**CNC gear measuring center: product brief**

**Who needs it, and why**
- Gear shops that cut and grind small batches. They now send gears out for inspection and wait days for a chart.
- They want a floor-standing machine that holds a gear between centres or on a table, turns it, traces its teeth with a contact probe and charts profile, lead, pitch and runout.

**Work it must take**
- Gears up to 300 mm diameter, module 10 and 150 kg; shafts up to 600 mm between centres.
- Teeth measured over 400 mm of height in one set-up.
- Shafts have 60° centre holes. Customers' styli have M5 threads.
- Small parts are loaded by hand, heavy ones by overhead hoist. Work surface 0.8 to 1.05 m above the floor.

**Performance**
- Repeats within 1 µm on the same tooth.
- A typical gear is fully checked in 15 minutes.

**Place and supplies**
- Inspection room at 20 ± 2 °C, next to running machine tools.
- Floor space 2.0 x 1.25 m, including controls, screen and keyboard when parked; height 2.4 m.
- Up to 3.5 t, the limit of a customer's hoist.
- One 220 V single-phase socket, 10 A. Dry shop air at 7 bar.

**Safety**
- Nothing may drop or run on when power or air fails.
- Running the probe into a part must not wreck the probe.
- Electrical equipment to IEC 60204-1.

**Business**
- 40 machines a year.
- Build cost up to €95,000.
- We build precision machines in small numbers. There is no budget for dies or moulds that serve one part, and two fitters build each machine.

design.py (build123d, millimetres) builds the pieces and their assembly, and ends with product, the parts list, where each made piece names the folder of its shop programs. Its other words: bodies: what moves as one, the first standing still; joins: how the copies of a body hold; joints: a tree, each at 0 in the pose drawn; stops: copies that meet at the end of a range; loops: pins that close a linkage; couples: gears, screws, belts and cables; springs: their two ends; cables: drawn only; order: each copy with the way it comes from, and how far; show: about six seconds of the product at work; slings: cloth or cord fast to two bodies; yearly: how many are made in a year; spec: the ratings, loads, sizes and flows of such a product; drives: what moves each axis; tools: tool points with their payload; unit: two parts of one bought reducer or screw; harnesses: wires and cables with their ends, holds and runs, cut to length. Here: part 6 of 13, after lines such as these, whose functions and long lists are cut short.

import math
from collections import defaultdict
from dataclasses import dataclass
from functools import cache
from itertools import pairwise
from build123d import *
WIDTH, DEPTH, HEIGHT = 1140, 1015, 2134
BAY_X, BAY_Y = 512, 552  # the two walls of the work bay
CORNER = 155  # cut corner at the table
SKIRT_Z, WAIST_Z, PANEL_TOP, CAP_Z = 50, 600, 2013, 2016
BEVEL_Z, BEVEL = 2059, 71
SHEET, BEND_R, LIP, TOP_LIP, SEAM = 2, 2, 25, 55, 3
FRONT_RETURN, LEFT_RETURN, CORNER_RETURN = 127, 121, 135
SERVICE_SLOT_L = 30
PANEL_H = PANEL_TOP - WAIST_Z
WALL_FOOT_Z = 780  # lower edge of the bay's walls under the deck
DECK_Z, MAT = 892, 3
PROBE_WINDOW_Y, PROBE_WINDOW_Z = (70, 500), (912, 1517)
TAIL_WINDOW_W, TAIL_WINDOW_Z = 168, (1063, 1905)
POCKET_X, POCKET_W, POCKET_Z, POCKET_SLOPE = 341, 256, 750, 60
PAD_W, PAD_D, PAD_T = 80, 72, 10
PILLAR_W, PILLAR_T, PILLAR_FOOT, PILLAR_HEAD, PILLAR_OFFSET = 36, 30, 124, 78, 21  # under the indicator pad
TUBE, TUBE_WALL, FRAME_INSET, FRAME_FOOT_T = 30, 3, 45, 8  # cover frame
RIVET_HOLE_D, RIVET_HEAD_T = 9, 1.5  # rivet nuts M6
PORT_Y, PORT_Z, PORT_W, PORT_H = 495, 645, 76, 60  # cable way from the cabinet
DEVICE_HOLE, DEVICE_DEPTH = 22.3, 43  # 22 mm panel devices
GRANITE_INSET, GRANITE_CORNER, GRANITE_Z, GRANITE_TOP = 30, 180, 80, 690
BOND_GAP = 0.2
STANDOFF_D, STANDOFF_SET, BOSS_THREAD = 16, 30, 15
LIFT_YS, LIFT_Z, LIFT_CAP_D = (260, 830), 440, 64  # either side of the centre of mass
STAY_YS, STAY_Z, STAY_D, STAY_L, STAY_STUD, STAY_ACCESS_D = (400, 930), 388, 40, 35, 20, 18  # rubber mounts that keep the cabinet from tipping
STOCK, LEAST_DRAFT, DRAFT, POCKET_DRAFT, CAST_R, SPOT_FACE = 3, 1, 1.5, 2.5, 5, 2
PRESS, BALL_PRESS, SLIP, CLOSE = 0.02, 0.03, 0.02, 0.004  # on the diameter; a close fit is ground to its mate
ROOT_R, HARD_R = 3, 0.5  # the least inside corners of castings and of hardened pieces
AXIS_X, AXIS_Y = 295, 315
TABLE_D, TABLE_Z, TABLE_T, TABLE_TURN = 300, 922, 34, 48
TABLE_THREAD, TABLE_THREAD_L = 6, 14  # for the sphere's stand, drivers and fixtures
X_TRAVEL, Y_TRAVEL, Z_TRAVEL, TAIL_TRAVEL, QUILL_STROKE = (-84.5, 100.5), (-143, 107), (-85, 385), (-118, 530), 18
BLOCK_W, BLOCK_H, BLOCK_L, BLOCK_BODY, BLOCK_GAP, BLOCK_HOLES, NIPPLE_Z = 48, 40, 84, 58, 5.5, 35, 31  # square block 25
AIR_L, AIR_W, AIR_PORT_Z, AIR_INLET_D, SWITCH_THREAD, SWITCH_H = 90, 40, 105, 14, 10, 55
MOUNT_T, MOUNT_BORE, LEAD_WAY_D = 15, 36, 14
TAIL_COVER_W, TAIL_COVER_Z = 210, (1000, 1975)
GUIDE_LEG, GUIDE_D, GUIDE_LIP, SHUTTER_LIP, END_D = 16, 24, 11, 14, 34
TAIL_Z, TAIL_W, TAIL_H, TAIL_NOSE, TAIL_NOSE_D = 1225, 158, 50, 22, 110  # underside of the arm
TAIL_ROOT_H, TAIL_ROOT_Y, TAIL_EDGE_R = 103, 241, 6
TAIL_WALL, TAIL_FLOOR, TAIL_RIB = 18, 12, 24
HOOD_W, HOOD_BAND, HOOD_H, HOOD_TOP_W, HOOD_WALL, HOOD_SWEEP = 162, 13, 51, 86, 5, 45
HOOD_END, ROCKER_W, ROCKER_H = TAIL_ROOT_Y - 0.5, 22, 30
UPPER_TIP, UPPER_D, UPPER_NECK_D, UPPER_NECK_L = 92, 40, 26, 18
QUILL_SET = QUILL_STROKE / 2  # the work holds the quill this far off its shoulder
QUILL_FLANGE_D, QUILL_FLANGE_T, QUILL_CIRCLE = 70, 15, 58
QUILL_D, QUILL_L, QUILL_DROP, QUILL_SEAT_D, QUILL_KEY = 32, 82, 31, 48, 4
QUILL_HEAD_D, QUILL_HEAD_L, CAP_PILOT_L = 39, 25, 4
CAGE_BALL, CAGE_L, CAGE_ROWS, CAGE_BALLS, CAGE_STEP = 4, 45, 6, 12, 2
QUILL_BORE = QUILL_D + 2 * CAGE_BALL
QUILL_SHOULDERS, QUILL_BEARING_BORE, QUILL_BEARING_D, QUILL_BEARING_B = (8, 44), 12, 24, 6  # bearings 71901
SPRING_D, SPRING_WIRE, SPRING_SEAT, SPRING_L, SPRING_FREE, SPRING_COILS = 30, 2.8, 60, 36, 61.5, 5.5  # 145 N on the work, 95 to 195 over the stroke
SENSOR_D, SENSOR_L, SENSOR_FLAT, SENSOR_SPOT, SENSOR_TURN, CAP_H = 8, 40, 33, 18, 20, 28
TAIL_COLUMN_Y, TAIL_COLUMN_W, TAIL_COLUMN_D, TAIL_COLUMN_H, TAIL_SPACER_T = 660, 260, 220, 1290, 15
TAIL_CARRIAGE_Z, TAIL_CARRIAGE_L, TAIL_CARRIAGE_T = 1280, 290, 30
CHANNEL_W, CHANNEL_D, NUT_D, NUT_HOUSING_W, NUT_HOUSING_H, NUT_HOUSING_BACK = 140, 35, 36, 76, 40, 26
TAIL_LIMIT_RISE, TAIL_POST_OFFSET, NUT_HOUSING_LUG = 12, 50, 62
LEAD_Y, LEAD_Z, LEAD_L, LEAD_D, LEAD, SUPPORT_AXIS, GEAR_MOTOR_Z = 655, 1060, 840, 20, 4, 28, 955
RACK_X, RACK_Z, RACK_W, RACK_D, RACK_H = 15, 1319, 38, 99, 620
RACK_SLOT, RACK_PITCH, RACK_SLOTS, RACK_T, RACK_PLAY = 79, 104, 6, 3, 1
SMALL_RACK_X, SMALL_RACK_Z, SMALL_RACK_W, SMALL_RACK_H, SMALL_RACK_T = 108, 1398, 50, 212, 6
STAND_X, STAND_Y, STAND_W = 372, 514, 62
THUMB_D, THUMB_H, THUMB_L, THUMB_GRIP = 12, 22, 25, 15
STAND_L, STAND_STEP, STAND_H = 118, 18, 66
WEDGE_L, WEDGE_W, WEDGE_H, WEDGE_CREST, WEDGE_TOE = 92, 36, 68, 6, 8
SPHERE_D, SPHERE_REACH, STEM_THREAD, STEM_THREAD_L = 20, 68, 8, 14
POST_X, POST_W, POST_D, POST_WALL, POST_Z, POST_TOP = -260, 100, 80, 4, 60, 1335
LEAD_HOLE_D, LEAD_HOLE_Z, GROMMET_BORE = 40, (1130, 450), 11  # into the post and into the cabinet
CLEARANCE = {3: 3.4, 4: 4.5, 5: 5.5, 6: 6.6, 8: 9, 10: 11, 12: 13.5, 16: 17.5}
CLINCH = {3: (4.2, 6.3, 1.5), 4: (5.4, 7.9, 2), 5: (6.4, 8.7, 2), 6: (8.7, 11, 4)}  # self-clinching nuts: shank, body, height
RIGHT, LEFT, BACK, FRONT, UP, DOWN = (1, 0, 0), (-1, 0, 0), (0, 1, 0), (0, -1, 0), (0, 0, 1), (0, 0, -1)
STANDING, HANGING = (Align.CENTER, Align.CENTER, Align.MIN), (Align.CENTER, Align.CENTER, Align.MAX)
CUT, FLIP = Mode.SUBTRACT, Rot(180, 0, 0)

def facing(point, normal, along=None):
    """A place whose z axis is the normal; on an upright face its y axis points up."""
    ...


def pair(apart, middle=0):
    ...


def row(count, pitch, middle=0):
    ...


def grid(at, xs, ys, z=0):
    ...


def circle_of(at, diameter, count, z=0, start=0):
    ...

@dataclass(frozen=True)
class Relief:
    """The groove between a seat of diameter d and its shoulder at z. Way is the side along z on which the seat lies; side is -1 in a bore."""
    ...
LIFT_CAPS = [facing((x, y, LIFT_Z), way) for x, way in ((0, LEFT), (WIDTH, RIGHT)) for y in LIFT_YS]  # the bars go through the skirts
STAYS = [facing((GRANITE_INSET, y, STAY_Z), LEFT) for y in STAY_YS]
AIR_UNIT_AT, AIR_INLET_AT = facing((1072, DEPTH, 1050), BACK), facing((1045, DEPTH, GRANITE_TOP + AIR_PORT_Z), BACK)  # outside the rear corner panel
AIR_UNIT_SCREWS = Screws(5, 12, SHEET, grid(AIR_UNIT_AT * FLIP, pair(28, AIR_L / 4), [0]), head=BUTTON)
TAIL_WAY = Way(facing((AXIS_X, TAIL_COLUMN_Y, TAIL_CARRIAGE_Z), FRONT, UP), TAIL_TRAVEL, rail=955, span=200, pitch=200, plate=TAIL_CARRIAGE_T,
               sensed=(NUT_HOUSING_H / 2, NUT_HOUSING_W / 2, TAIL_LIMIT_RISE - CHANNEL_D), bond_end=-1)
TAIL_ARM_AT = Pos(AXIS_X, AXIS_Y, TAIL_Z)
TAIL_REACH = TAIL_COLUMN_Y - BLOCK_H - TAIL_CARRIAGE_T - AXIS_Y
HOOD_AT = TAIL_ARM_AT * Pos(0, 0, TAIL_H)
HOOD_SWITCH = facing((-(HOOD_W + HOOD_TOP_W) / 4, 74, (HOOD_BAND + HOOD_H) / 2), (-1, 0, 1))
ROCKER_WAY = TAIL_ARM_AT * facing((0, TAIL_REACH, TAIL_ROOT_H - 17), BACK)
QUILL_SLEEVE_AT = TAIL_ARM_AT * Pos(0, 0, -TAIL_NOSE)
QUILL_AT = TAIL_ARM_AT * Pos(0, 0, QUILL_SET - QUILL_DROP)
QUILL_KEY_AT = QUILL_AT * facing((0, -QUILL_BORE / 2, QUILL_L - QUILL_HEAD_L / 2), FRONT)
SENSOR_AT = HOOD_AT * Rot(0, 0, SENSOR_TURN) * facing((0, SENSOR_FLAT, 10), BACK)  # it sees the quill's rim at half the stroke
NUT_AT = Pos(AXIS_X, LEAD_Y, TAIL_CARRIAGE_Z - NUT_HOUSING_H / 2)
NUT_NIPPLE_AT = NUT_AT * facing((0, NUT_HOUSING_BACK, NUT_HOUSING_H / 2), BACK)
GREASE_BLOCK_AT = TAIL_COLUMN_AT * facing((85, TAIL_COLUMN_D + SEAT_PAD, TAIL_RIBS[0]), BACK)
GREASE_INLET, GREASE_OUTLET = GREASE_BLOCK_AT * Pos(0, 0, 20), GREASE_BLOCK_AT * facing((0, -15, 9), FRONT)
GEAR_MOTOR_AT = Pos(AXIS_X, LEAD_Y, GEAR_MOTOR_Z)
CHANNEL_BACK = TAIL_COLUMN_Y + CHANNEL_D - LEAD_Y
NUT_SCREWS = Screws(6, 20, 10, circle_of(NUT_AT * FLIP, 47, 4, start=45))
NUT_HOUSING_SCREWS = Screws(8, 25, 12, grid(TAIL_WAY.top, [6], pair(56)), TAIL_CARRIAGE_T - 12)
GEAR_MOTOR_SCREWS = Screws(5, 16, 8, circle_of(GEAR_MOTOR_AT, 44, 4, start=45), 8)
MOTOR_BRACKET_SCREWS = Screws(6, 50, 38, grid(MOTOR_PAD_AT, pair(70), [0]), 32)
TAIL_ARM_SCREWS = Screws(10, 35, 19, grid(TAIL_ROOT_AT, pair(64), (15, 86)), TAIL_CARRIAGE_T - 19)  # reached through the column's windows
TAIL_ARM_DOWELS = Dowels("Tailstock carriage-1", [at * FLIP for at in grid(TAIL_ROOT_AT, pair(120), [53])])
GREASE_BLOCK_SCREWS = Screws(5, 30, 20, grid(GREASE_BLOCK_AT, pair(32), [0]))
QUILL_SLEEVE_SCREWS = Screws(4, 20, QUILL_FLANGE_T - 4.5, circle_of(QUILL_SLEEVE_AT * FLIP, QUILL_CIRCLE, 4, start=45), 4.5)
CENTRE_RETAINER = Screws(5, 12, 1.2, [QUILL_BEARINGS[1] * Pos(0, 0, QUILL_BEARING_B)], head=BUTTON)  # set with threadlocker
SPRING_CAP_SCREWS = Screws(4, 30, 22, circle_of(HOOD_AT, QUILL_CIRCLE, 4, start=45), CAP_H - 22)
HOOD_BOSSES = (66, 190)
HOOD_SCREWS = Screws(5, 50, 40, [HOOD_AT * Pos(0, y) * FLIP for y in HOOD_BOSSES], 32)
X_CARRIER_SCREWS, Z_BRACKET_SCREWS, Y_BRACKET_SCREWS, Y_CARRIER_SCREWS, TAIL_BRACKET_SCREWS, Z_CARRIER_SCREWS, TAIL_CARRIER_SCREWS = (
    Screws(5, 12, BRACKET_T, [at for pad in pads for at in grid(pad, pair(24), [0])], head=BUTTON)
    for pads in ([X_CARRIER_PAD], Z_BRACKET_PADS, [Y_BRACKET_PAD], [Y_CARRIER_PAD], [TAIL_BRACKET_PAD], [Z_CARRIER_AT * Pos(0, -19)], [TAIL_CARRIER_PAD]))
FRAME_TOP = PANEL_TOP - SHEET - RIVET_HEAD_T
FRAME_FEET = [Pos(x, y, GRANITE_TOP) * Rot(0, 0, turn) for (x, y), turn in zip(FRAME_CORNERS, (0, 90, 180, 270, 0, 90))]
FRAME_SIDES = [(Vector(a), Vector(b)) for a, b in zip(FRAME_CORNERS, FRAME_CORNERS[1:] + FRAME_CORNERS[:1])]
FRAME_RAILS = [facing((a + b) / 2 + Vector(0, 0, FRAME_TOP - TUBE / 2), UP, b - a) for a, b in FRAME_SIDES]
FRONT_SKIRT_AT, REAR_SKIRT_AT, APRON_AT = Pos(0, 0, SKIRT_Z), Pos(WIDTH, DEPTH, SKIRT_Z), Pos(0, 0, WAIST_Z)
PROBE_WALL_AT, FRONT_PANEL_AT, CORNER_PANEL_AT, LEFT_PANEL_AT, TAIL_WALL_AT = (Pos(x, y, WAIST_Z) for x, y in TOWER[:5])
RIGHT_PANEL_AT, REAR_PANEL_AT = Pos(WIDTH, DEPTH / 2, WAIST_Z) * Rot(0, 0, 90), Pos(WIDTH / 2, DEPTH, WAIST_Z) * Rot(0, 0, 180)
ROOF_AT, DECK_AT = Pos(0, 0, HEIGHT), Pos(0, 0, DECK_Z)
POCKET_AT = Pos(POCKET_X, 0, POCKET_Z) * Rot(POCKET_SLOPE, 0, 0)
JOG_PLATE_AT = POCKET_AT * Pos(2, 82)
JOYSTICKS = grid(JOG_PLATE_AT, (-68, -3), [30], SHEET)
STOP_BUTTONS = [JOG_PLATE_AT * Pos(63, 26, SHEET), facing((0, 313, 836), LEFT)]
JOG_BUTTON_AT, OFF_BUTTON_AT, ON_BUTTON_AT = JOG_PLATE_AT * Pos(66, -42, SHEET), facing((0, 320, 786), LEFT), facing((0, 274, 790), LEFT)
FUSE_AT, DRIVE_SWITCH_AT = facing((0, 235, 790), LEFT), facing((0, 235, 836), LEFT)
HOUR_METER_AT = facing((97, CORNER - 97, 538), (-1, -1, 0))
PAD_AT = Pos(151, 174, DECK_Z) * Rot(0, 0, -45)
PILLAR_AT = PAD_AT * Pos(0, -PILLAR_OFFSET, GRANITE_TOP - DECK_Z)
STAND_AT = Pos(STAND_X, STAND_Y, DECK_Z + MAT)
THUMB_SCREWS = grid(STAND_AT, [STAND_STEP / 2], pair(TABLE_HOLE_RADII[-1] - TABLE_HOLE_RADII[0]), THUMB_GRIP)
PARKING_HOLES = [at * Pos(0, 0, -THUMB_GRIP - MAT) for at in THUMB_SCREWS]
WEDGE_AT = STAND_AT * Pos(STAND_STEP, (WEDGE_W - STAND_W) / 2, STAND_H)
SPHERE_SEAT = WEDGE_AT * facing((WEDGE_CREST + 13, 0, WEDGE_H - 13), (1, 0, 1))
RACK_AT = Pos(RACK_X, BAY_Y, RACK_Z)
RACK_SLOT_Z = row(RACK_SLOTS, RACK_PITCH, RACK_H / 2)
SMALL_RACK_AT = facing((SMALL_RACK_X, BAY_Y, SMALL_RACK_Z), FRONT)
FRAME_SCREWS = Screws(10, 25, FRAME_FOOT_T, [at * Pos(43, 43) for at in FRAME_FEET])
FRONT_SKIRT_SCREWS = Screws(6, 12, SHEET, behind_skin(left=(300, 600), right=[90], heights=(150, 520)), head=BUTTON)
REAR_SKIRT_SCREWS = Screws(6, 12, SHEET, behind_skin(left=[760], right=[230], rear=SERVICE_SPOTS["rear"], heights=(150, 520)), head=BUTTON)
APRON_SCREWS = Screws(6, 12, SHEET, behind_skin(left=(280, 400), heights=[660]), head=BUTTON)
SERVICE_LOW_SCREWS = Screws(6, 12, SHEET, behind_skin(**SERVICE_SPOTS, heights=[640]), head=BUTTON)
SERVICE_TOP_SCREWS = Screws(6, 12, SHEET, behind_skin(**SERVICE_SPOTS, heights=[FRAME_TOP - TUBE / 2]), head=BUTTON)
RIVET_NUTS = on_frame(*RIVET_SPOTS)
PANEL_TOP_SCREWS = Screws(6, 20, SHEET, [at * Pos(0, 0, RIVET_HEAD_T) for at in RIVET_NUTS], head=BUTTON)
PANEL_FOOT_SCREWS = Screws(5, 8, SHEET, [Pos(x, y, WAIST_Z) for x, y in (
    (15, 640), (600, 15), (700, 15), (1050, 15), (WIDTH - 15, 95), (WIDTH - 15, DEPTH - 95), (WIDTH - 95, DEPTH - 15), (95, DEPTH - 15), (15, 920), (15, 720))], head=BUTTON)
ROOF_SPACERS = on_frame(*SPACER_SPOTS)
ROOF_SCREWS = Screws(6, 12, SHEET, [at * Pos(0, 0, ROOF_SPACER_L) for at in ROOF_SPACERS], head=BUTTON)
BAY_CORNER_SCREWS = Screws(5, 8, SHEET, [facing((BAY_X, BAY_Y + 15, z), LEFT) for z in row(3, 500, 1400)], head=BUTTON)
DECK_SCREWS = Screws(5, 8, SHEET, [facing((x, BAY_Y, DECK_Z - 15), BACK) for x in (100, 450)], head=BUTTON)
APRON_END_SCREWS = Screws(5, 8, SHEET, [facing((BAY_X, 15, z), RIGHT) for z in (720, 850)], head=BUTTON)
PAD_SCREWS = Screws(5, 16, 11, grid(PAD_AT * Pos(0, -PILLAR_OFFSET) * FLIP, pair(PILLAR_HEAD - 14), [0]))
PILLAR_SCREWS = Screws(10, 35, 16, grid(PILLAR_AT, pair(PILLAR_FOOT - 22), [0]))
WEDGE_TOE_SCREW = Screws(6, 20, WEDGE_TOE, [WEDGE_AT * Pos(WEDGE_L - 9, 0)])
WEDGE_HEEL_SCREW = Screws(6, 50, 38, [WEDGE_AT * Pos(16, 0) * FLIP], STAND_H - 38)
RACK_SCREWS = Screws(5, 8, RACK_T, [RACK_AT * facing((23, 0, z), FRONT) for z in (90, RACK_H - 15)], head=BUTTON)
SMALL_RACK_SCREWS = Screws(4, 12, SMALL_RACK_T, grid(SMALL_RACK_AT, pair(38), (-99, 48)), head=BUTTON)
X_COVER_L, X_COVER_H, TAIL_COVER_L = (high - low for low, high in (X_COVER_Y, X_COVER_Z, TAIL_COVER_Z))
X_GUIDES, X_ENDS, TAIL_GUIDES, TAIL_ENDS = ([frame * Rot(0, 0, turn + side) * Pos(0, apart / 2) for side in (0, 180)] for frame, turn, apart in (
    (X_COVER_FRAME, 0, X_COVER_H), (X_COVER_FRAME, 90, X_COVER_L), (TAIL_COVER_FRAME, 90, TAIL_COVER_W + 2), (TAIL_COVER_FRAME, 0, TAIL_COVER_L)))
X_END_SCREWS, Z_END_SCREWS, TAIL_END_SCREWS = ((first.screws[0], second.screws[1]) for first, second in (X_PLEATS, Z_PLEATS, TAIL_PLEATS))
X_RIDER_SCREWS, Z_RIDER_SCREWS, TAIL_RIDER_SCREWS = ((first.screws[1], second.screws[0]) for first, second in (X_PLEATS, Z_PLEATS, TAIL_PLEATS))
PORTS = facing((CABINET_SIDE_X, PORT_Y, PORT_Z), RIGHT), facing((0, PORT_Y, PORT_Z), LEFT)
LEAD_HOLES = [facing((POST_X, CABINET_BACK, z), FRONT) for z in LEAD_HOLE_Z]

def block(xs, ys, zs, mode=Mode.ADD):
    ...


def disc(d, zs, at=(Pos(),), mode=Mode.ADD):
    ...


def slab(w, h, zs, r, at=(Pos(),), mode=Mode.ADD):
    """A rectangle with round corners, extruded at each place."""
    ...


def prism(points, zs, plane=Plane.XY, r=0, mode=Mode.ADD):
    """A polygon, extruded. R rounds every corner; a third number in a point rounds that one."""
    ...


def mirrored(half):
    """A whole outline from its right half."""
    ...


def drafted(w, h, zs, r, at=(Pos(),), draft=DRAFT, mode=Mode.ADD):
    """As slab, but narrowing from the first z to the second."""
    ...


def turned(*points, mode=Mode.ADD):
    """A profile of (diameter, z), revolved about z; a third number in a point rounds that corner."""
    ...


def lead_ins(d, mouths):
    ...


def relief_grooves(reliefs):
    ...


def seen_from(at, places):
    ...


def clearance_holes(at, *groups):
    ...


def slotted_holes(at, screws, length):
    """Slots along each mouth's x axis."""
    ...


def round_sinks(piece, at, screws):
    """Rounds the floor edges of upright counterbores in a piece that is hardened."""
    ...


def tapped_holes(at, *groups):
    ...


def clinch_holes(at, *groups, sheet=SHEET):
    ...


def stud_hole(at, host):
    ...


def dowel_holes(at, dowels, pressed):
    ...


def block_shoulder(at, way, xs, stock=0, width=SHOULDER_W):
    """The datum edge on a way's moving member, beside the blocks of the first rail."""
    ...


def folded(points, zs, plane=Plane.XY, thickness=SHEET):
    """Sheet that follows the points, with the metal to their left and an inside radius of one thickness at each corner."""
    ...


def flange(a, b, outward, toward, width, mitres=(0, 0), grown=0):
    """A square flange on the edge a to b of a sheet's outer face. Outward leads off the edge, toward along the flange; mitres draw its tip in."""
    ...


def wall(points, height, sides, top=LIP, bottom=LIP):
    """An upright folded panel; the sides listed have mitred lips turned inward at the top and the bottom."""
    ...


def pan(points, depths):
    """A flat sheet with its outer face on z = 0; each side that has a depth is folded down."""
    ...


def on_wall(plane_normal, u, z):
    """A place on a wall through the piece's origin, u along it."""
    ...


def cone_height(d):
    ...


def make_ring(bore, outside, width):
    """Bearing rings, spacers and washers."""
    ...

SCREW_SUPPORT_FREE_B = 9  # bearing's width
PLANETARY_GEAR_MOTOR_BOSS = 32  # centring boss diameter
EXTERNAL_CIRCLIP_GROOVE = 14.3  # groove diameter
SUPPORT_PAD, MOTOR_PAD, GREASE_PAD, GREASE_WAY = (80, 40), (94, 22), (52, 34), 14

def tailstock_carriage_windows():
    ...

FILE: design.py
def make_tailstock_carriage():
    with BuildPart() as carriage:
        block(pair(TAIL_CARRIAGE_L), pair(TAIL_COLUMN_W), (0, TAIL_CARRIAGE_T))
        block_shoulder(TAIL_WAY.top, TAIL_WAY, pair(TAIL_CARRIAGE_L))
        fillet(carriage.edges().filter_by(Axis.Z).filter_by(lambda edge: edge.length >= TAIL_CARRIAGE_T), CAST_R)
        tailstock_carriage_windows()
        disc(LEAD_WAY_D, (0, TAIL_CARRIAGE_T), seen_from(TAIL_WAY.top, [ROCKER_WAY]), CUT)
        clearance_holes(TAIL_WAY.top, TAIL_WAY.block_screws, NUT_HOUSING_SCREWS, TAIL_ARM_SCREWS)
        tapped_holes(TAIL_WAY.top, TAIL_CARRIER_SCREWS)
        dowel_holes(TAIL_WAY.top, TAIL_ARM_DOWELS, True)
    return carriage.part


def make_lead_screw():
    journal, clip = 15 + PRESS / 2, LEAD_L + SCREW_SUPPORT_FREE_B
    with BuildPart() as screw:
        turned((0, -70), (12, -70), (12, -50), (15, -50), (15, 0), (LEAD_D, 0), (LEAD_D, LEAD_L), (journal, LEAD_L), (journal, clip),  # screw end 15
               (EXTERNAL_CIRCLIP_GROOVE, clip), (EXTERNAL_CIRCLIP_GROOVE, clip + 1.1), (15, clip + 1.1), (15, clip + 3), (14, clip + 4), (0, clip + 4))
    return screw.part


def make_lead_nut():
    with BuildPart() as nut:
        turned((LEAD_D + 0.1, -10), (58, -10), (58, 0), (NUT_D - 0.03, 0), (NUT_D - 0.03, NUT_HOUSING_H), (LEAD_D + 0.1, NUT_HOUSING_H))
        disc(3, (-NUT_HOUSING_BACK, 0), seen_from(NUT_AT, [NUT_NIPPLE_AT]), CUT)  # grease way
        clearance_holes(NUT_AT, NUT_SCREWS)
    return nut.part


def make_nut_housing():
    """Its short side trips the limit switches, and its long side meets the buffers."""
    with BuildPart() as housing:
        block((-NUT_HOUSING_W / 2, NUT_HOUSING_LUG), (TAIL_COLUMN_Y - BLOCK_H - LEAD_Y, NUT_HOUSING_BACK), (0, NUT_HOUSING_H))
        chamfer(housing.edges().filter_by(Axis.Z).group_by(Axis.Y)[-1], 3)
        disc(NUT_D, (0, NUT_HOUSING_H), mode=CUT)
        lead_ins(NUT_D, [FLIP])
        disc(6, (-10, 0), seen_from(NUT_AT, [NUT_NIPPLE_AT]), CUT)
        tapped_holes(NUT_AT, NUT_SCREWS, NUT_HOUSING_SCREWS)
    return housing.part


def make_grease_block():
    """It brings the table bearing's nipple out to the rear service panel."""
    with BuildPart() as manifold:
        slab(46, 30, (0, GREASE_BLOCK_SCREWS.grip), 3)
        disc(6, (-8, 0), seen_from(GREASE_BLOCK_AT, [GREASE_INLET, GREASE_OUTLET]), CUT)
        disc(5, (-GREASE_WAY, 0), seen_from(GREASE_BLOCK_AT, [GREASE_INLET, GREASE_OUTLET]), CUT)
        clearance_holes(GREASE_BLOCK_AT, GREASE_BLOCK_SCREWS)
    return manifold.part

def make_coupling():
    waves = [(d, z) for start in row(4, 3, 16.75) for d, z in ((23, start), (28, start), (28, start + 1.5), (23, start + 1.5))]
    with BuildPart() as coupling:
        turned((12, 0), (30, 0), (30, 11), (23, 11), *waves, (23, 24), (30, 24), (30, 35), (12, 35), (12, 24), (21, 24), (21, 11), (12, 11))
        for z in (5.5, 29.5):  # each hub has a slit and a clamp screw
            block(pair(1), (-15, 0), pair(10, z + math.copysign(0.5, z - 17)), CUT)
            disc(6, (0, 10), [facing((5, -10, z), RIGHT)], CUT)
            disc(5.5, (0, 3), [facing((5, -10, z), RIGHT)])
    return coupling.part


MOTOR_PILOT = PLANETARY_GEAR_MOTOR_BOSS + 0.05


def make_motor_bracket():
    with BuildPart() as bracket:
        block(pair(90), (-30, CHANNEL_BACK), (0, 16))
        disc(MOTOR_PILOT, (0, 16), mode=CUT)
        lead_ins(MOTOR_PILOT, [FLIP])
        clearance_holes(GEAR_MOTOR_AT, GEAR_MOTOR_SCREWS, MOTOR_BRACKET_SCREWS)
    return bracket.part


def arm_outline(width, length, z):
    """The tailstock arm from above: round about the centre, square at the root."""
    with BuildSketch(Plane.XY.offset(z)) as outline:
        with BuildLine():
            Polyline((width / 2, 0), (width / 2, length), (-width / 2, length), (-width / 2, 0))
            ThreePointArc((-width / 2, 0), (0, -width / 2), (width / 2, 0))
        make_face()
    return outline.sketch


def tailstock_arm_casting():
    """With stock on the cover's seat, the nose and the root's back. The mould parts above the round lower edge."""
    seat, back, floor = TAIL_H + STOCK, TAIL_REACH + STOCK + 2, TAIL_FLOOR
    with BuildSketch(Plane.XY.offset(seat)) as hollow:  # a rib runs from the nose to the root through the three bosses, but for the core hole
        add(arm_outline(TAIL_W - 2 * TAIL_WALL, TAIL_ROOT_Y - ROOT_R - 1, 0))
        Circle(QUILL_FLANGE_D / 2 + 3, mode=CUT)
        for ends in ((-TAIL_W, HOOD_BOSSES[0]), (HOOD_BOSSES[1], TAIL_REACH)):
            with Locations((0, sum(ends) / 2)):
                SlotCenterToCenter(ends[1] - ends[0], TAIL_RIB, 90, mode=CUT)
        fillet([v for v in hollow.vertices() if round(v.Y) not in (0, *HOOD_BOSSES)], 10)
    with BuildPart() as room:
        extrude(hollow.sketch, floor - seat, taper=POCKET_DRAFT)
        fillet(room.edges().group_by(Axis.Z)[0], CAST_R)
    with BuildPart() as casting:
        extrude(arm_outline(TAIL_W, back, TAIL_EDGE_R), -TAIL_EDGE_R, taper=DRAFT)
        fillet(casting.edges().group_by(Axis.Z)[0].sort_by(Axis.Y)[:-1], TAIL_EDGE_R - 0.5)
        extrude(arm_outline(TAIL_W, back, TAIL_EDGE_R), seat - TAIL_EDGE_R, taper=LEAST_DRAFT)
        turned((0, 3), (TAIL_W - 4, 3), (TAIL_NOSE_D, -TAIL_NOSE), (TAIL_NOSE_D - 1, -TAIL_NOSE - STOCK), (0, -TAIL_NOSE - STOCK))
        drafted(TAIL_W - 2, back - TAIL_ROOT_Y - 1, (seat, TAIL_ROOT_H), 3, [Pos(0, (back - 1 + TAIL_ROOT_Y) / 2)], LEAST_DRAFT)
        add(room.part, mode=CUT)
        drafted(70, 70, (floor, 0), 34, [Pos(0, sum(HOOD_BOSSES) / 2)], POCKET_DRAFT, CUT)  # core hole in the underside
    return casting.part


def make_tailstock_arm():
    wide = pair(2 * TAIL_W)
    with BuildPart() as arm:
        add(tailstock_arm_casting())
        block(wide, (-TAIL_W, TAIL_ROOT_Y), (TAIL_H, TAIL_ROOT_H), CUT)
        block(wide, (TAIL_REACH, 2 * TAIL_REACH), pair(4 * TAIL_ROOT_H), CUT)
        block(wide, wide, (-2 * TAIL_NOSE, -TAIL_NOSE), CUT)
        disc(QUILL_SEAT_D, (-TAIL_NOSE, TAIL_H), mode=CUT)
        disc(LEAD_WAY_D, (TAIL_ROOT_Y - TAIL_REACH, 0), seen_from(TAIL_ARM_AT, [ROCKER_WAY]), CUT)
        clearance_holes(TAIL_ARM_AT, HOOD_SCREWS)
        dowel_holes(TAIL_ARM_AT, TAIL_ARM_DOWELS, False)
        tapped_holes(TAIL_ARM_AT, TAIL_ARM_SCREWS, QUILL_SLEEVE_SCREWS, SPRING_CAP_SCREWS, *TAIL_RIDER_SCREWS)
    return arm.part


def hood_body(inset, stock, mode=Mode.ADD):
    """The cover's bevelled section, swept straight along the arm and round its nose."""
    side, top, shift, slope = HOOD_W / 2 - inset, HOOD_H - inset, 0.4 * inset, math.tan(math.radians(POCKET_DRAFT))
    with BuildSketch(Plane.XZ) as half:
        Polygon((0, -stock), (side + slope * stock, -stock), (side - slope * HOOD_BAND, HOOD_BAND - shift), (HOOD_TOP_W / 2 - shift, top), (0, top), align=None)
        fillet([v for v in half.vertices() if v.X > 0 and v.Y > 0], 10 - inset)
    with BuildPart() as body:
        extrude(half.sketch, HOOD_END + 2 * stock, dir=BACK)
        mirror(about=Plane.YZ)
        revolve(half.sketch, -Axis.Z, 180)
    add(body.part, mode=mode)


def tailstock_cover_casting(stock=0, cored=True):
    top, slope, crest = TAIL_ROOT_H - TAIL_H + 2, math.tan(math.radians(POCKET_DRAFT)), TAIL_ROOT_Y - 6
    end, ledge = HOOD_END + 2 * stock, HOOD_BAND - 2 * ROOT_R - 1
    with BuildPart() as casting:
        prism([(-HOOD_W, -stock), (end, -stock), (end, top), (crest, top), (crest - slope * (top - ledge), ledge, HOOD_SWEEP), (-HOOD_W, ledge)],
              pair(2 * HOOD_W), Plane.YZ)  # the root sweeps up to the pleated cover
        hood_body(0, stock)
        fillet(casting.edges().filter_by(lambda edge: edge.is_interior), ROOT_R)
        prism(mirrored([(HOOD_W / 2 + slope * stock, -stock), (HOOD_W / 2 - slope * top, top, 4)]), (-end, HOOD_SWEEP - crest), Plane.XZ, mode=Mode.INTERSECT)
        hood_body(0, stock)
        if cored:
            hood_body(HOOD_WALL, stock, CUT)
            with Locations(*grid(Pos(), [0], HOOD_BOSSES, -stock)):
                Cone(7 - slope * stock, 7 + slope * (HOOD_H - 2), HOOD_H - 2 + stock, align=STANDING)
            roots = casting.edges(Select.LAST).filter_by_position(Axis.Z, *pair(1, HOOD_H - HOOD_WALL))
            fillet(roots, ROOT_R)
    return casting.part


def make_tailstock_cover():
    with BuildPart() as cover:
        add(tailstock_cover_casting())
        slab(ROCKER_W, ROCKER_H, pair(16), 1.5, [HOOD_SWITCH], CUT)
        tapped_holes(HOOD_AT, HOOD_SCREWS)
    return cover.part


SLEEVE_RELIEFS = Relief(QUILL_SEAT_D - SLIP, 0, 1), Relief(QUILL_BORE, CAGE_STEP, 1, -1)


def make_quill_sleeve():
    top, shoulder, seat = TAIL_NOSE + TAIL_H + CAP_PILOT_L - 1, TAIL_NOSE - QUILL_DROP, QUILL_SEAT_D - SLIP
    with BuildPart() as sleeve:
        turned((UPPER_NECK_D + 1, -QUILL_FLANGE_T), (QUILL_FLANGE_D - 2, -QUILL_FLANGE_T), (QUILL_FLANGE_D, 1 - QUILL_FLANGE_T), (QUILL_FLANGE_D, 0),
               (seat, 0), (seat, top - 1), (seat - 1, top), (QUILL_BORE + 1, top), (QUILL_BORE, top - 1), (QUILL_BORE, CAGE_STEP), (QUILL_D + 1, CAGE_STEP),
               (QUILL_D + 1, shoulder, HARD_R), (UPPER_NECK_D + 1, shoulder))
        disc(QUILL_KEY + BOND_GAP / 2, (-1, 5), seen_from(QUILL_SLEEVE_AT, [QUILL_KEY_AT]), CUT)
        relief_grooves(SLEEVE_RELIEFS)
        clearance_holes(QUILL_SLEEVE_AT, QUILL_SLEEVE_SCREWS)
        round_sinks(sleeve, QUILL_SLEEVE_AT, QUILL_SLEEVE_SCREWS)
    return sleeve.part


QUILL_OUTSIDE = QUILL_D + CLOSE  # the oversize preloads the cage's balls, so that the quill has no play
CENTRE_SEAT, CENTRE_SHANK = QUILL_BEARING_D - CLOSE, QUILL_BEARING_BORE  # seats 71901; the shank is pushed in by hand and drawn up by its screw
QUILL_NECK, QUILL_WAIST = QUILL_L - QUILL_HEAD_L, 21
KEYWAY_L, KEYWAY_W, KEYWAY_D = QUILL_HEAD_L + 1, QUILL_KEY + 0.1, 2
QUILL_RELIEFS = [Relief(QUILL_OUTSIDE, QUILL_NECK, -1), *(Relief(CENTRE_SEAT, z, way, -1) for z, way in zip(QUILL_SHOULDERS, (-1, 1)))]
CENTRE_RELIEFS = [Relief(CENTRE_SHANK, QUILL_SHOULDERS[0] - QUILL_BEARING_B, 1)]


def make_quill():
    (low, high), mouth = QUILL_SHOULDERS, QUILL_BEARING_D + 0.5
    with BuildPart() as quill:
        turned((CENTRE_SEAT + 1, 0), (QUILL_OUTSIDE - 1, 0), (QUILL_OUTSIDE, 1.5), (QUILL_OUTSIDE, QUILL_NECK), (QUILL_HEAD_D, QUILL_NECK), (QUILL_HEAD_D, QUILL_L),
               (SPRING_D + 1, QUILL_L), (SPRING_D + 1, SPRING_SEAT, HARD_R), (mouth, SPRING_SEAT), (mouth, high + QUILL_BEARING_B + 3),
               (CENTRE_SEAT, high + QUILL_BEARING_B + 2), (CENTRE_SEAT, high), (QUILL_WAIST, high), (QUILL_WAIST, low), (CENTRE_SEAT, low), (CENTRE_SEAT, 0.5))
        relief_grooves(QUILL_RELIEFS)
        with BuildPart(mode=CUT) as keyway:
            with BuildSketch(Plane.XZ.offset(QUILL_HEAD_D / 2)):
                with Locations((0, QUILL_L)):
                    SlotCenterToCenter(2 * KEYWAY_L, KEYWAY_W, 90)
            extrude(amount=-KEYWAY_D)
            fillet(keyway.edges().group_by(Axis.Y)[-1], HARD_R)
    return quill.part


def make_ball_cage():
    middle = QUILL_D + CAGE_BALL
    with BuildPart() as cage:
        turned((middle - 3, 0), (middle + 3, 0), (middle + 3, CAGE_L), (middle - 3, CAGE_L))
        for k, z in enumerate(row(CAGE_ROWS, CAGE_L / CAGE_ROWS, CAGE_L / 2)):  # each ball has a track of its own
            with Locations(*circle_of(Pos(), middle, CAGE_BALLS, z, 360 * k / CAGE_BALLS / CAGE_ROWS + 2.5)):
                Sphere(CAGE_BALL / 2, rotation=(0, 0, 90))
    return cage.part


def make_upper_centre():
    tip, head = (QUILL_DROP - QUILL_SET - below for below in (UPPER_TIP, TAIL_NOSE + QUILL_FLANGE_T + UPPER_NECK_L))
    end = QUILL_SHOULDERS[1] + QUILL_BEARING_B - 0.5
    with BuildPart() as centre:
        turned((0, tip + cone_height(1)), (1, tip + cone_height(1)), (UPPER_D, tip + cone_height(UPPER_D)), (UPPER_D, head), (UPPER_NECK_D, head, 2), (UPPER_NECK_D, -1),
               (16, -1, 1.5), (16, 2), (CENTRE_SHANK, 2), (CENTRE_SHANK, end - 0.5), (CENTRE_SHANK - 1, end), (0, end))
        relief_grooves(CENTRE_RELIEFS)
        tapped_holes(QUILL_AT, CENTRE_RETAINER)
    return centre.part


def make_centre_spacer():
    """Ground to the length between the quill's shoulders, so that the matched bearings get their preload."""
    return make_ring(QUILL_BEARING_BORE + 0.2, 16, QUILL_SHOULDERS[1] - QUILL_SHOULDERS[0])


def make_quill_spring():
    return make_ring(SPRING_D - 2 * SPRING_WIRE, SPRING_D, SPRING_L)


def make_spring_cap():
    seat, stop = (z - QUILL_DROP - TAIL_H for z in (QUILL_SET + SPRING_SEAT + SPRING_L, QUILL_L + QUILL_STROKE))  # the quill's rim meets the stop
    port = seen_from(HOOD_AT, [SENSOR_AT])
    with BuildPart() as cap:
        turned((QUILL_SEAT_D + 0.2, 0), (QUILL_FLANGE_D, 0), (QUILL_FLANGE_D, CAP_H - 1), (QUILL_FLANGE_D - 2, CAP_H), (20, CAP_H), (20, seat),
               (SPRING_D + 1, seat), (SPRING_D + 1, stop), (QUILL_BORE + 1, stop), (QUILL_BORE + 1, CAP_PILOT_L), (QUILL_SEAT_D + 0.2, CAP_PILOT_L))
        disc(SENSOR_SPOT, (0, 3), port, CUT)
        disc(SENSOR_D, (-15, 0), port, CUT)
        clearance_holes(HOOD_AT, SPRING_CAP_SCREWS)
    return cap.part


SENSOR_FACE = QUILL_HEAD_D / 2 + 0.8 - SENSOR_FLAT


def make_preload_sensor():
    end = SENSOR_FACE + SENSOR_L
    with BuildPart() as sensor:
        turned((0, SENSOR_FACE), (SENSOR_D, SENSOR_FACE), (SENSOR_D, end - 6), (6, end - 6), (6, end), (0, end))
    return sensor.part


# ---------------------------------------------------------------- Frame and covers
def square_tube(w, h, thickness, zs, at=(Pos(),)):
    slab(w, h, zs, thickness + 1, at)
    slab(w - 2 * thickness, h - 2 * thickness, zs, 1, at, CUT)


@cache
def make_frame_post():
    with BuildPart() as post:
        square_tube(TUBE, TUBE, TUBE_WALL, (0, FRAME_TOP - GRANITE_TOP - FRAME_FOOT_T))
    return post.part


@cache
def make_frame_foot():
    with BuildPart() as foot:
        slab(76, 76, (0, FRAME_FOOT_T), 4, [Pos(23, 23)])
        clearance_holes(FRAME_FEET[0], FRAME_SCREWS)
    return foot.part


def make_frame_rail(side):
    a, b = FRAME_SIDES[side]
    with BuildPart() as rail:
        square_tube(TUBE, TUBE, TUBE_WALL, pair((b - a).length - TUBE), [facing((0, 0, 0), RIGHT)])
        disc(RIVET_HOLE_D, (-2 * TUBE_WALL, 0), seen_from(FRAME_RAILS[side], RIVET_NUTS), CUT)
    return rail.part


def cable_port(at):
    slab(PORT_W, PORT_H, pair(20), 10, seen_from(at, PORTS[1:]), CUT)


@cache
def make_port_frame():
    with BuildPart() as frame:
        slab(PORT_W + 6, PORT_H + 6, (0, 1.5), 13)
        slab(PORT_W - 0.2, PORT_H - 0.2, (-SHEET - 5, 0), 10)
        snap_barbs(PORT_W, SHEET, 24)
        slab(PORT_W - 4, PORT_H - 4, (-SHEET - 5, 1.5), 8, mode=CUT)
    return frame.part


@cache
def make_snap_bushing():
    d, panel = LEAD_HOLE_D - 0.2, POST_WALL
    with BuildPart() as bushing:
        turned((d - 4, -panel - 4), (d, -panel - 4), (d + 1.2, -panel - 0.05), (d, -panel - 0.05), (d, 0), (d + 4, 0), (d + 3, 2), (d - 2, 2), (d - 4, 0))
    return bushing.part


def lead_holes(at, d=LEAD_HOLE_D + 8):
    disc(d, pair(30), seen_from(at, LEAD_HOLES), CUT)


def device_holes(at, places):
    disc(DEVICE_HOLE, (-2 * SHEET, 0), seen_from(at, places), CUT)


@cache
def make_blanking_cap(hole):
    d = hole - 0.2
    with BuildPart() as cap:
        turned((0, 0), (d - 3, 0), (d - 3, -SHEET - 6), (d, -SHEET - 6), (d + 1.2, -SHEET - 0.05), (d, -SHEET - 0.05), (d, 0), (d + 5, 0), (d + 3, 1.5), (0, 1.5))
    return cap.part


def skirt_openings(at):
    disc(LIFT_CAP_D, (-SHEET, 0), seen_from(at, LIFT_CAPS), CUT)
    disc(STAY_D + 10, (0, STAY_L), seen_from(at, STAYS), CUT)


def make_front_skirt():
    with BuildPart() as skirt:
        wall([(0, BAY_Y + LEFT_RETURN), (0, CORNER), (CORNER, 0), (WIDTH, 0), (WIDTH, CORNER_RETURN)], WAIST_Z - SKIRT_Z, range(4))
        disc(50.2, (-SHEET, 0), seen_from(FRONT_SKIRT_AT, [HOUR_METER_AT]), CUT)
        stud_hole(FRONT_SKIRT_AT, "Front skirt-1")
        skirt_openings(FRONT_SKIRT_AT)
        clearance_holes(FRONT_SKIRT_AT, FRONT_SKIRT_SCREWS)
        clinch_holes(FRONT_SKIRT_AT, PANEL_FOOT_SCREWS)
    return skirt.part


def make_rear_skirt():
    with BuildPart() as skirt:
        wall([(0, CORNER_RETURN + SEAM - DEPTH), (0, 0), (-WIDTH, 0), (-WIDTH, BAY_Y + LEFT_RETURN + SEAM - DEPTH)], WAIST_Z - SKIRT_Z, range(3))
        stud_hole(REAR_SKIRT_AT, "Rear skirt-1")
        skirt_openings(REAR_SKIRT_AT)
        clearance_holes(REAR_SKIRT_AT, REAR_SKIRT_SCREWS)
        clinch_holes(REAR_SKIRT_AT, PANEL_FOOT_SCREWS)
    return skirt.part


def make_apron():
    top = DECK_Z - SHEET - WAIST_Z
    with BuildPart() as apron:
        wall([(0, BAY_Y - 0.5), (0, CORNER), (CORNER, 0), (BAY_X, 0), (BAY_X, LIP)], top, range(3))
        block(pair(POCKET_W, POCKET_X), (0, LIP), (POCKET_Z + 3 - WAIST_Z, top), CUT)
        block(pair(POCKET_W + 2 * SHEET, POCKET_X), (0, LIP), (top - BEND_R - SHEET, top), CUT)
        device_holes(APRON_AT, [STOP_BUTTONS[1], OFF_BUTTON_AT, ON_BUTTON_AT, FUSE_AT])
        slab(32, 42, (-SHEET, 0), 0.5, seen_from(APRON_AT, [DRIVE_SWITCH_AT]), CUT)
        cable_port(APRON_AT)
        stud_hole(APRON_AT, "Apron-1")
        clearance_holes(APRON_AT, APRON_SCREWS)
        clinch_holes(APRON_AT, APRON_END_SCREWS)
    return apron.part


def deck_outline(inset, side, back):
    left, right = pair(POCKET_W, POCKET_X)
    notch = round((DECK_Z - SHEET - POCKET_Z) / math.tan(math.radians(POCKET_SLOPE)))
    cut = CORNER + inset / 2
    return [(inset, cut), (cut, inset), (left, inset), (left, notch), (right, notch), (right, inset), (side, inset), (side, back), (inset, back)]


def deck_openings(zs):
    disc(TABLE_D + 6, zs, [Pos(AXIS_X, AXIS_Y)], CUT)
    slab(PAD_W + 2, PAD_D + 2, zs, 2, seen_from(DECK_AT, [PAD_AT]), CUT)


def make_deck_plate():
    side, back = BAY_X - 0.5 - BEND_R - SHEET, BAY_Y - BEND_R - SHEET
    with BuildPart() as deck:
        prism(deck_outline(3, side, back), (-SHEET, 0))
        flange((LIP + 5, back, 0), (BAY_X - 8, back, 0), BACK, DOWN, LIP)
        flange((side, LIP + 3, 0), (side, back - 4, 0), RIGHT, DOWN, LIP)  # it carries the narrow strip beside the table
        deck_openings((-SHEET, 0))
        disc(CLINCH[TABLE_THREAD][0], (-SHEET, 0), seen_from(DECK_AT, PARKING_HOLES), CUT)
        clinch_holes(DECK_AT, DECK_SCREWS)
    return deck.part


def make_deck_mat():
    with BuildPart() as mat:
        prism(deck_outline(3, BAY_X - 0.5, BAY_Y - 0.5), (0, MAT))
        deck_openings((0, MAT))
        disc(CLEARANCE[TABLE_THREAD], (0, MAT), seen_from(DECK_AT, PARKING_HOLES), CUT)
    return mat.part


def make_mat_strip():
    with BuildPart() as strip:
        block((-MAT, 0), (4, BAY_Y - 0.5), (0, PROBE_WINDOW_Z[0] - DECK_Z - MAT - 3))
    return strip.part


def make_jog_pocket():
    left, right = pair(POCKET_W)
    top = DECK_Z - SHEET - POCKET_Z
    with BuildPart() as pocket:
        folded([(right, 80), (right, 0), (left, 0), (left, 80)], (-math.floor(top / math.sin(math.radians(POCKET_SLOPE))), -4), Plane.XZ)
        with Locations(Rot(-POCKET_SLOPE, 0, 0)):  # the cheeks end at the apron and under the deck
            block(pair(2 * POCKET_W), (SHEET, top), (0, top), Mode.INTERSECT)
        for x in (left, right):  # bend reliefs
            block(pair(4 * SHEET, x), (0, 8), pair(2 * SHEET), CUT)
        device_holes(POCKET_AT, [STOP_BUTTONS[0], *JOYSTICKS, JOG_BUTTON_AT])
    return pocket.part


def make_jog_plate():
    """The ring nuts of its four devices clamp it to the pocket."""
    with BuildPart() as plate:
        slab(206, 120, (0, SHEET), 20)
        device_holes(JOG_PLATE_AT, [STOP_BUTTONS[0], *JOYSTICKS, JOG_BUTTON_AT])
    return plate.part


def make_indicator_pad():
    with BuildPart() as pad:
        slab(PAD_W, PAD_D, (0, PAD_T), 2)
        chamfer(pad.edges().group_by(Axis.Z)[-1], 1)
        tapped_holes(PAD_AT, PAD_SCREWS)
    return pad.part


def make_probe_wall():
    with BuildPart() as panel:
        wall([(0, BAY_Y + LIP), (0, 0), (FRONT_RETURN, 0), (FRONT_RETURN, LIP)], PANEL_H, (0, 1), TOP_LIP)
        block((0, LIP), (LIP + 2, DEPTH), (0, WALL_FOOT_Z - WAIST_Z), CUT)  # clears the granite
        prism([(0, 4.5), (4.5, 4.5), (LIP + 3, LIP + 3), (0, LIP + 3)], (0, BEND_R + SHEET), mode=CUT)
        block((0, SHEET), PROBE_WINDOW_Y, [z - WAIST_Z for z in PROBE_WINDOW_Z], CUT)
        stud_hole(PROBE_WALL_AT, "Probe wall-1")
        clearance_holes(PROBE_WALL_AT, PANEL_TOP_SCREWS, PANEL_FOOT_SCREWS, APRON_END_SCREWS)
        clinch_holes(PROBE_WALL_AT, BAY_CORNER_SCREWS)
    return panel.part


def make_tailstock_wall():
    with BuildPart() as panel:
        wall([(LIP, LEFT_RETURN), (0, LEFT_RETURN), (0, 0), (BAY_X, 0), (BAY_X, LIP)], PANEL_H, (1, 2), TOP_LIP)
        block((LIP + 2, BAY_X), (0, LIP), (0, WALL_FOOT_Z - WAIST_Z), CUT)  # clears the granite
        prism([(4.5, 0), (LIP + 3, 0), (LIP + 3, LIP + 3), (4.5, 4.5)], (0, BEND_R + SHEET), mode=CUT)
        block(pair(TAIL_WINDOW_W, AXIS_X), (0, SHEET), [z - WAIST_Z for z in TAIL_WINDOW_Z], CUT)
        stud_hole(TAIL_WALL_AT, "Tailstock wall-1")
        clearance_holes(TAIL_WALL_AT, PANEL_TOP_SCREWS, PANEL_FOOT_SCREWS, BAY_CORNER_SCREWS, DECK_SCREWS)
        clinch_holes(TAIL_WALL_AT, RACK_SCREWS, SMALL_RACK_SCREWS)
    return panel.part


def corner_panel(name, at, turn, before, after):
    """A panel round one corner of the tower, with a return flange at each seam."""
    points = [Vector(p).rotate(Axis.Z, turn) for p in ((-before, LIP), (-before, 0), (0, 0), (0, after), (-LIP, after))]
    with BuildPart() as panel:
        wall(points, PANEL_H, (1, 2), TOP_LIP)
        clearance_holes(at, PANEL_TOP_SCREWS, PANEL_FOOT_SCREWS, AIR_UNIT_SCREWS)
        slab(STANDOFF_D + 4, 2 * TUBE, (0, 2 * SHEET), 8, [spacer * Pos(0, TUBE - 10) for spacer in seen_from(at, ROOF_SPACERS)], CUT)
        disc(AIR_INLET_D + 0.5, (-SHEET, 0), seen_from(at, [AIR_INLET_AT]), CUT)
        stud_hole(at, name)
    return panel.part


def make_front_panel():
    return corner_panel("Front panel-1", FRONT_PANEL_AT, 0, WIDTH - BAY_X - FRONT_RETURN - SEAM, CORNER_RETURN)


def make_corner_panel():
    return corner_panel("Corner panel-1", CORNER_PANEL_AT, 90, CORNER_RETURN, CORNER_RETURN)

def make_left_panel():
    return corner_panel("Left panel-1", LEFT_PANEL_AT, 180, CORNER_RETURN, DEPTH - BAY_Y - LEFT_RETURN - SEAM)


def service_panel(name, at, side):
    left, right = pair(side - 2 * (CORNER_RETURN + SEAM))
    with BuildPart() as panel:
        wall([(left, LIP), (left, 0), (right, 0), (right, LIP)], PANEL_H, [1], TOP_LIP)
        clearance_holes(at, SERVICE_LOW_SCREWS)
        slotted_holes(at, SERVICE_TOP_SCREWS, SERVICE_SLOT_L)
        stud_hole(at, name)
    return panel.part


def make_right_panel():
    return service_panel("Right panel-1", RIGHT_PANEL_AT, DEPTH)


def make_rear_panel():
    return service_panel("Rear panel-1", REAR_PANEL_AT, WIDTH)


def make_roof():
    x, y, drop = BAY_X + BEVEL, BAY_Y + BEVEL, HEIGHT - CAP_Z
    with BuildPart() as roof:
        pan([(x, 0), (WIDTH, 0), (WIDTH, DEPTH), (0, DEPTH), (0, y), (x, y)], [drop] * 4 + [0, 0])
        for start, zs, plane in ((BAY_X, (-SHEET, 0), Plane.XZ), (BAY_Y, (0, SHEET), Plane.YZ)):  # gables that close the fascias' ends
            prism([(start, -drop), (start + BEVEL, -drop), (start + BEVEL, -4), (start + BEVEL - 4, -4), (start, BEVEL_Z - HEIGHT)], zs, plane)
        clearance_holes(ROOF_AT, ROOF_SCREWS)
        stud_hole(ROOF_AT, "Roof-1")
    return roof.part


def fascia(length):
    """The cap's bevelled face over one wall of the bay, mitred at the inner corner."""
    run, knee, end = BEVEL - SHEET, BEVEL_Z - HEIGHT, length - 0.2
    slope = Vector(run, 0, -SHEET - knee)
    folded([(BEVEL + LIP, -SHEET), (run, -SHEET), (0, knee), (0, CAP_Z - HEIGHT)], (-end - run, -SHEET), Plane.XZ)
    block((-1, 6), (end, end + run), (CAP_Z - HEIGHT, knee + 1), CUT)
    block((BEVEL - 0.5, BEVEL + LIP), (0, 4.5), (-5, 0), CUT)  # clears the roof's bend
    prism([(-2, end), (2, end), (slope.length, end + run), (-2, end + run)], (-4, 1), Plane((0, 0, knee), x_dir=slope, z_dir=slope.cross(Vector(BACK))), mode=CUT)


def make_probe_fascia():
    with BuildPart() as strip:
        fascia(BAY_Y)
    return strip.part


def make_tailstock_fascia():
    with BuildPart() as strip:
        fascia(BAY_X)
        mirror(about=Plane((0, 0, 0), z_dir=(1, -1, 0)), mode=Mode.REPLACE)
    return strip.part


@cache
def make_bellows_guide(length):
    """Its lip lies behind the folds, so that the cover can't be pushed in."""
    with BuildPart() as guide:
        folded([(-GUIDE_LIP, GUIDE_D), (0, GUIDE_D), (0, 0), (GUIDE_LEG, 0)], pair(length), Plane.YZ)
    return guide.part


def make_bellows_end(at, length, screws):
    with BuildPart() as end:
        folded([(0, END_D), (0, 0), (GUIDE_LEG, 0)], pair(length), Plane.YZ)
        clinch_holes(at, *screws)
    return end.part


@cache
def make_x_bellows_end():
    return make_bellows_end(X_ENDS[0], X_COVER_H - 2, X_END_SCREWS)


@cache
def make_tailstock_bellows_end():
    return make_bellows_end(TAIL_ENDS[0], TAIL_COVER_W, TAIL_END_SCREWS)


def make_stylus_rack():
    with BuildPart() as rack:
        folded([(RACK_W, -RACK_D), (RACK_W, 0), (0, 0)], (0, RACK_H), thickness=RACK_T)
        slab(2 * RACK_SLOT + 2, RACK_SLOT + RACK_PLAY, (0, RACK_W), 2, [on_wall(RIGHT, -RACK_D, z + RACK_PLAY / 2) for z in RACK_SLOT_Z], CUT)
        disc(6, (0, RACK_T), [on_wall(FRONT, 23, z) for z in (348, 439)], CUT)
        clearance_holes(RACK_AT, RACK_SCREWS)
    return rack.part


NEST_COUNT, NEST_PITCH, NEST_RISE, NEST_R, NEST_DEPTH, NEST_NECK, SEAT_FLOOR = 4, 52, 2, 28, 2, 12, 1.5
NESTS = grid(Pos(), [0], row(NEST_COUNT, NEST_PITCH, NEST_RISE))
NEST_SEATS = {d: [p for at in NESTS for p in circle_of(at, circle, 3, SMALL_RACK_T, start)] for d, circle, start in ((7, 32, -90), (5, 16, 90))}


def make_small_rack():
    with BuildPart() as rack:
        slab(SMALL_RACK_W, SMALL_RACK_H, (0, SMALL_RACK_T), 2)
        with BuildSketch(Plane.XY.offset(SMALL_RACK_T)) as nests:
            with Locations(*NESTS):
                RegularPolygon(NEST_R, 3, rotation=-90)
            with Locations((0, NEST_RISE)):
                Rectangle(NEST_NECK, (NEST_COUNT - 1) * NEST_PITCH)
            fillet(nests.vertices(), 4)
        extrude(amount=-NEST_DEPTH, mode=CUT)
        for d, seats in NEST_SEATS.items():
            disc(d, (SEAT_FLOOR - SMALL_RACK_T, 0), seats, CUT)
        clearance_holes(SMALL_RACK_AT, SMALL_RACK_SCREWS)
    return rack.part


PILLAR_H = DECK_Z - GRANITE_TOP


def make_pad_pillar():
    """It carries the indicator pad on the granite, clear of the deck."""
    foot, neck = PILLAR_SCREWS.grip, PILLAR_H - PAD_SCREWS.grip
    with BuildPart() as pillar:
        prism(mirrored([(PILLAR_FOOT / 2, 0), (PILLAR_FOOT / 2, foot), (PILLAR_W / 2, foot, 7.5), (PILLAR_W / 2, neck, 7.5), (PILLAR_HEAD / 2, neck),
                        (PILLAR_HEAD / 2, PILLAR_H)]), pair(PILLAR_T), Plane.XZ)
        clearance_holes(PILLAR_AT, PILLAR_SCREWS, PAD_SCREWS)
    return pillar.part


@cache
def make_thumb_screw():
    with BuildPart() as screw:
        turned((0, -THUMB_L), (TABLE_THREAD - 1, -THUMB_L), (TABLE_THREAD, 0.5 - THUMB_L), (TABLE_THREAD, 0), (THUMB_D, 0), (THUMB_D, THUMB_H - 1),
               (THUMB_D - 2, THUMB_H), (0, THUMB_H))
    return screw.part


def make_sphere_stand():
    with BuildPart() as stand:
        block((0, STAND_L), pair(STAND_W), (0, STAND_H))
        block((0, STAND_STEP), pair(STAND_W), (THUMB_GRIP, STAND_H), CUT)
        disc(CLEARANCE[TABLE_THREAD], (-THUMB_GRIP, 0), seen_from(STAND_AT, THUMB_SCREWS), CUT)
        clearance_holes(STAND_AT, WEDGE_HEEL_SCREW)
        tapped_holes(STAND_AT, WEDGE_TOE_SCREW)
    return stand.part


def make_sphere_wedge():
    knee = WEDGE_CREST + WEDGE_H - WEDGE_TOE, WEDGE_TOE, 10
    with BuildPart() as wedge:
        prism([(0, 0), (WEDGE_L, 0), (WEDGE_L, WEDGE_TOE), knee, (WEDGE_CREST, WEDGE_H), (0, WEDGE_H)], pair(WEDGE_W), Plane.XZ)
        disc(STEM_THREAD, (-STEM_THREAD_L, 0), seen_from(WEDGE_AT, [SPHERE_SEAT]), CUT)
        disc(6.8, (-WEDGE_W, 0), seen_from(WEDGE_AT, [SPHERE_SEAT]), CUT)
        clearance_holes(WEDGE_AT, WEDGE_TOE_SCREW)
        tapped_holes(WEDGE_AT, WEDGE_HEEL_SCREW)
    return wedge.part


def make_sphere_stem():
    with BuildPart() as stem:
        turned((0, -10), (STEM_THREAD, -10), (STEM_THREAD, 0), (22, 0), (22, 14), (7, SPHERE_REACH - 8), (0, SPHERE_REACH - 8))
        for y in pair(24):  # flats for a spanner
            block(pair(22), pair(5, y), (4, 14), CUT)
        with Locations((0, 0, SPHERE_REACH)):
            Sphere(SPHERE_D / 2, mode=CUT)
    return stem.part
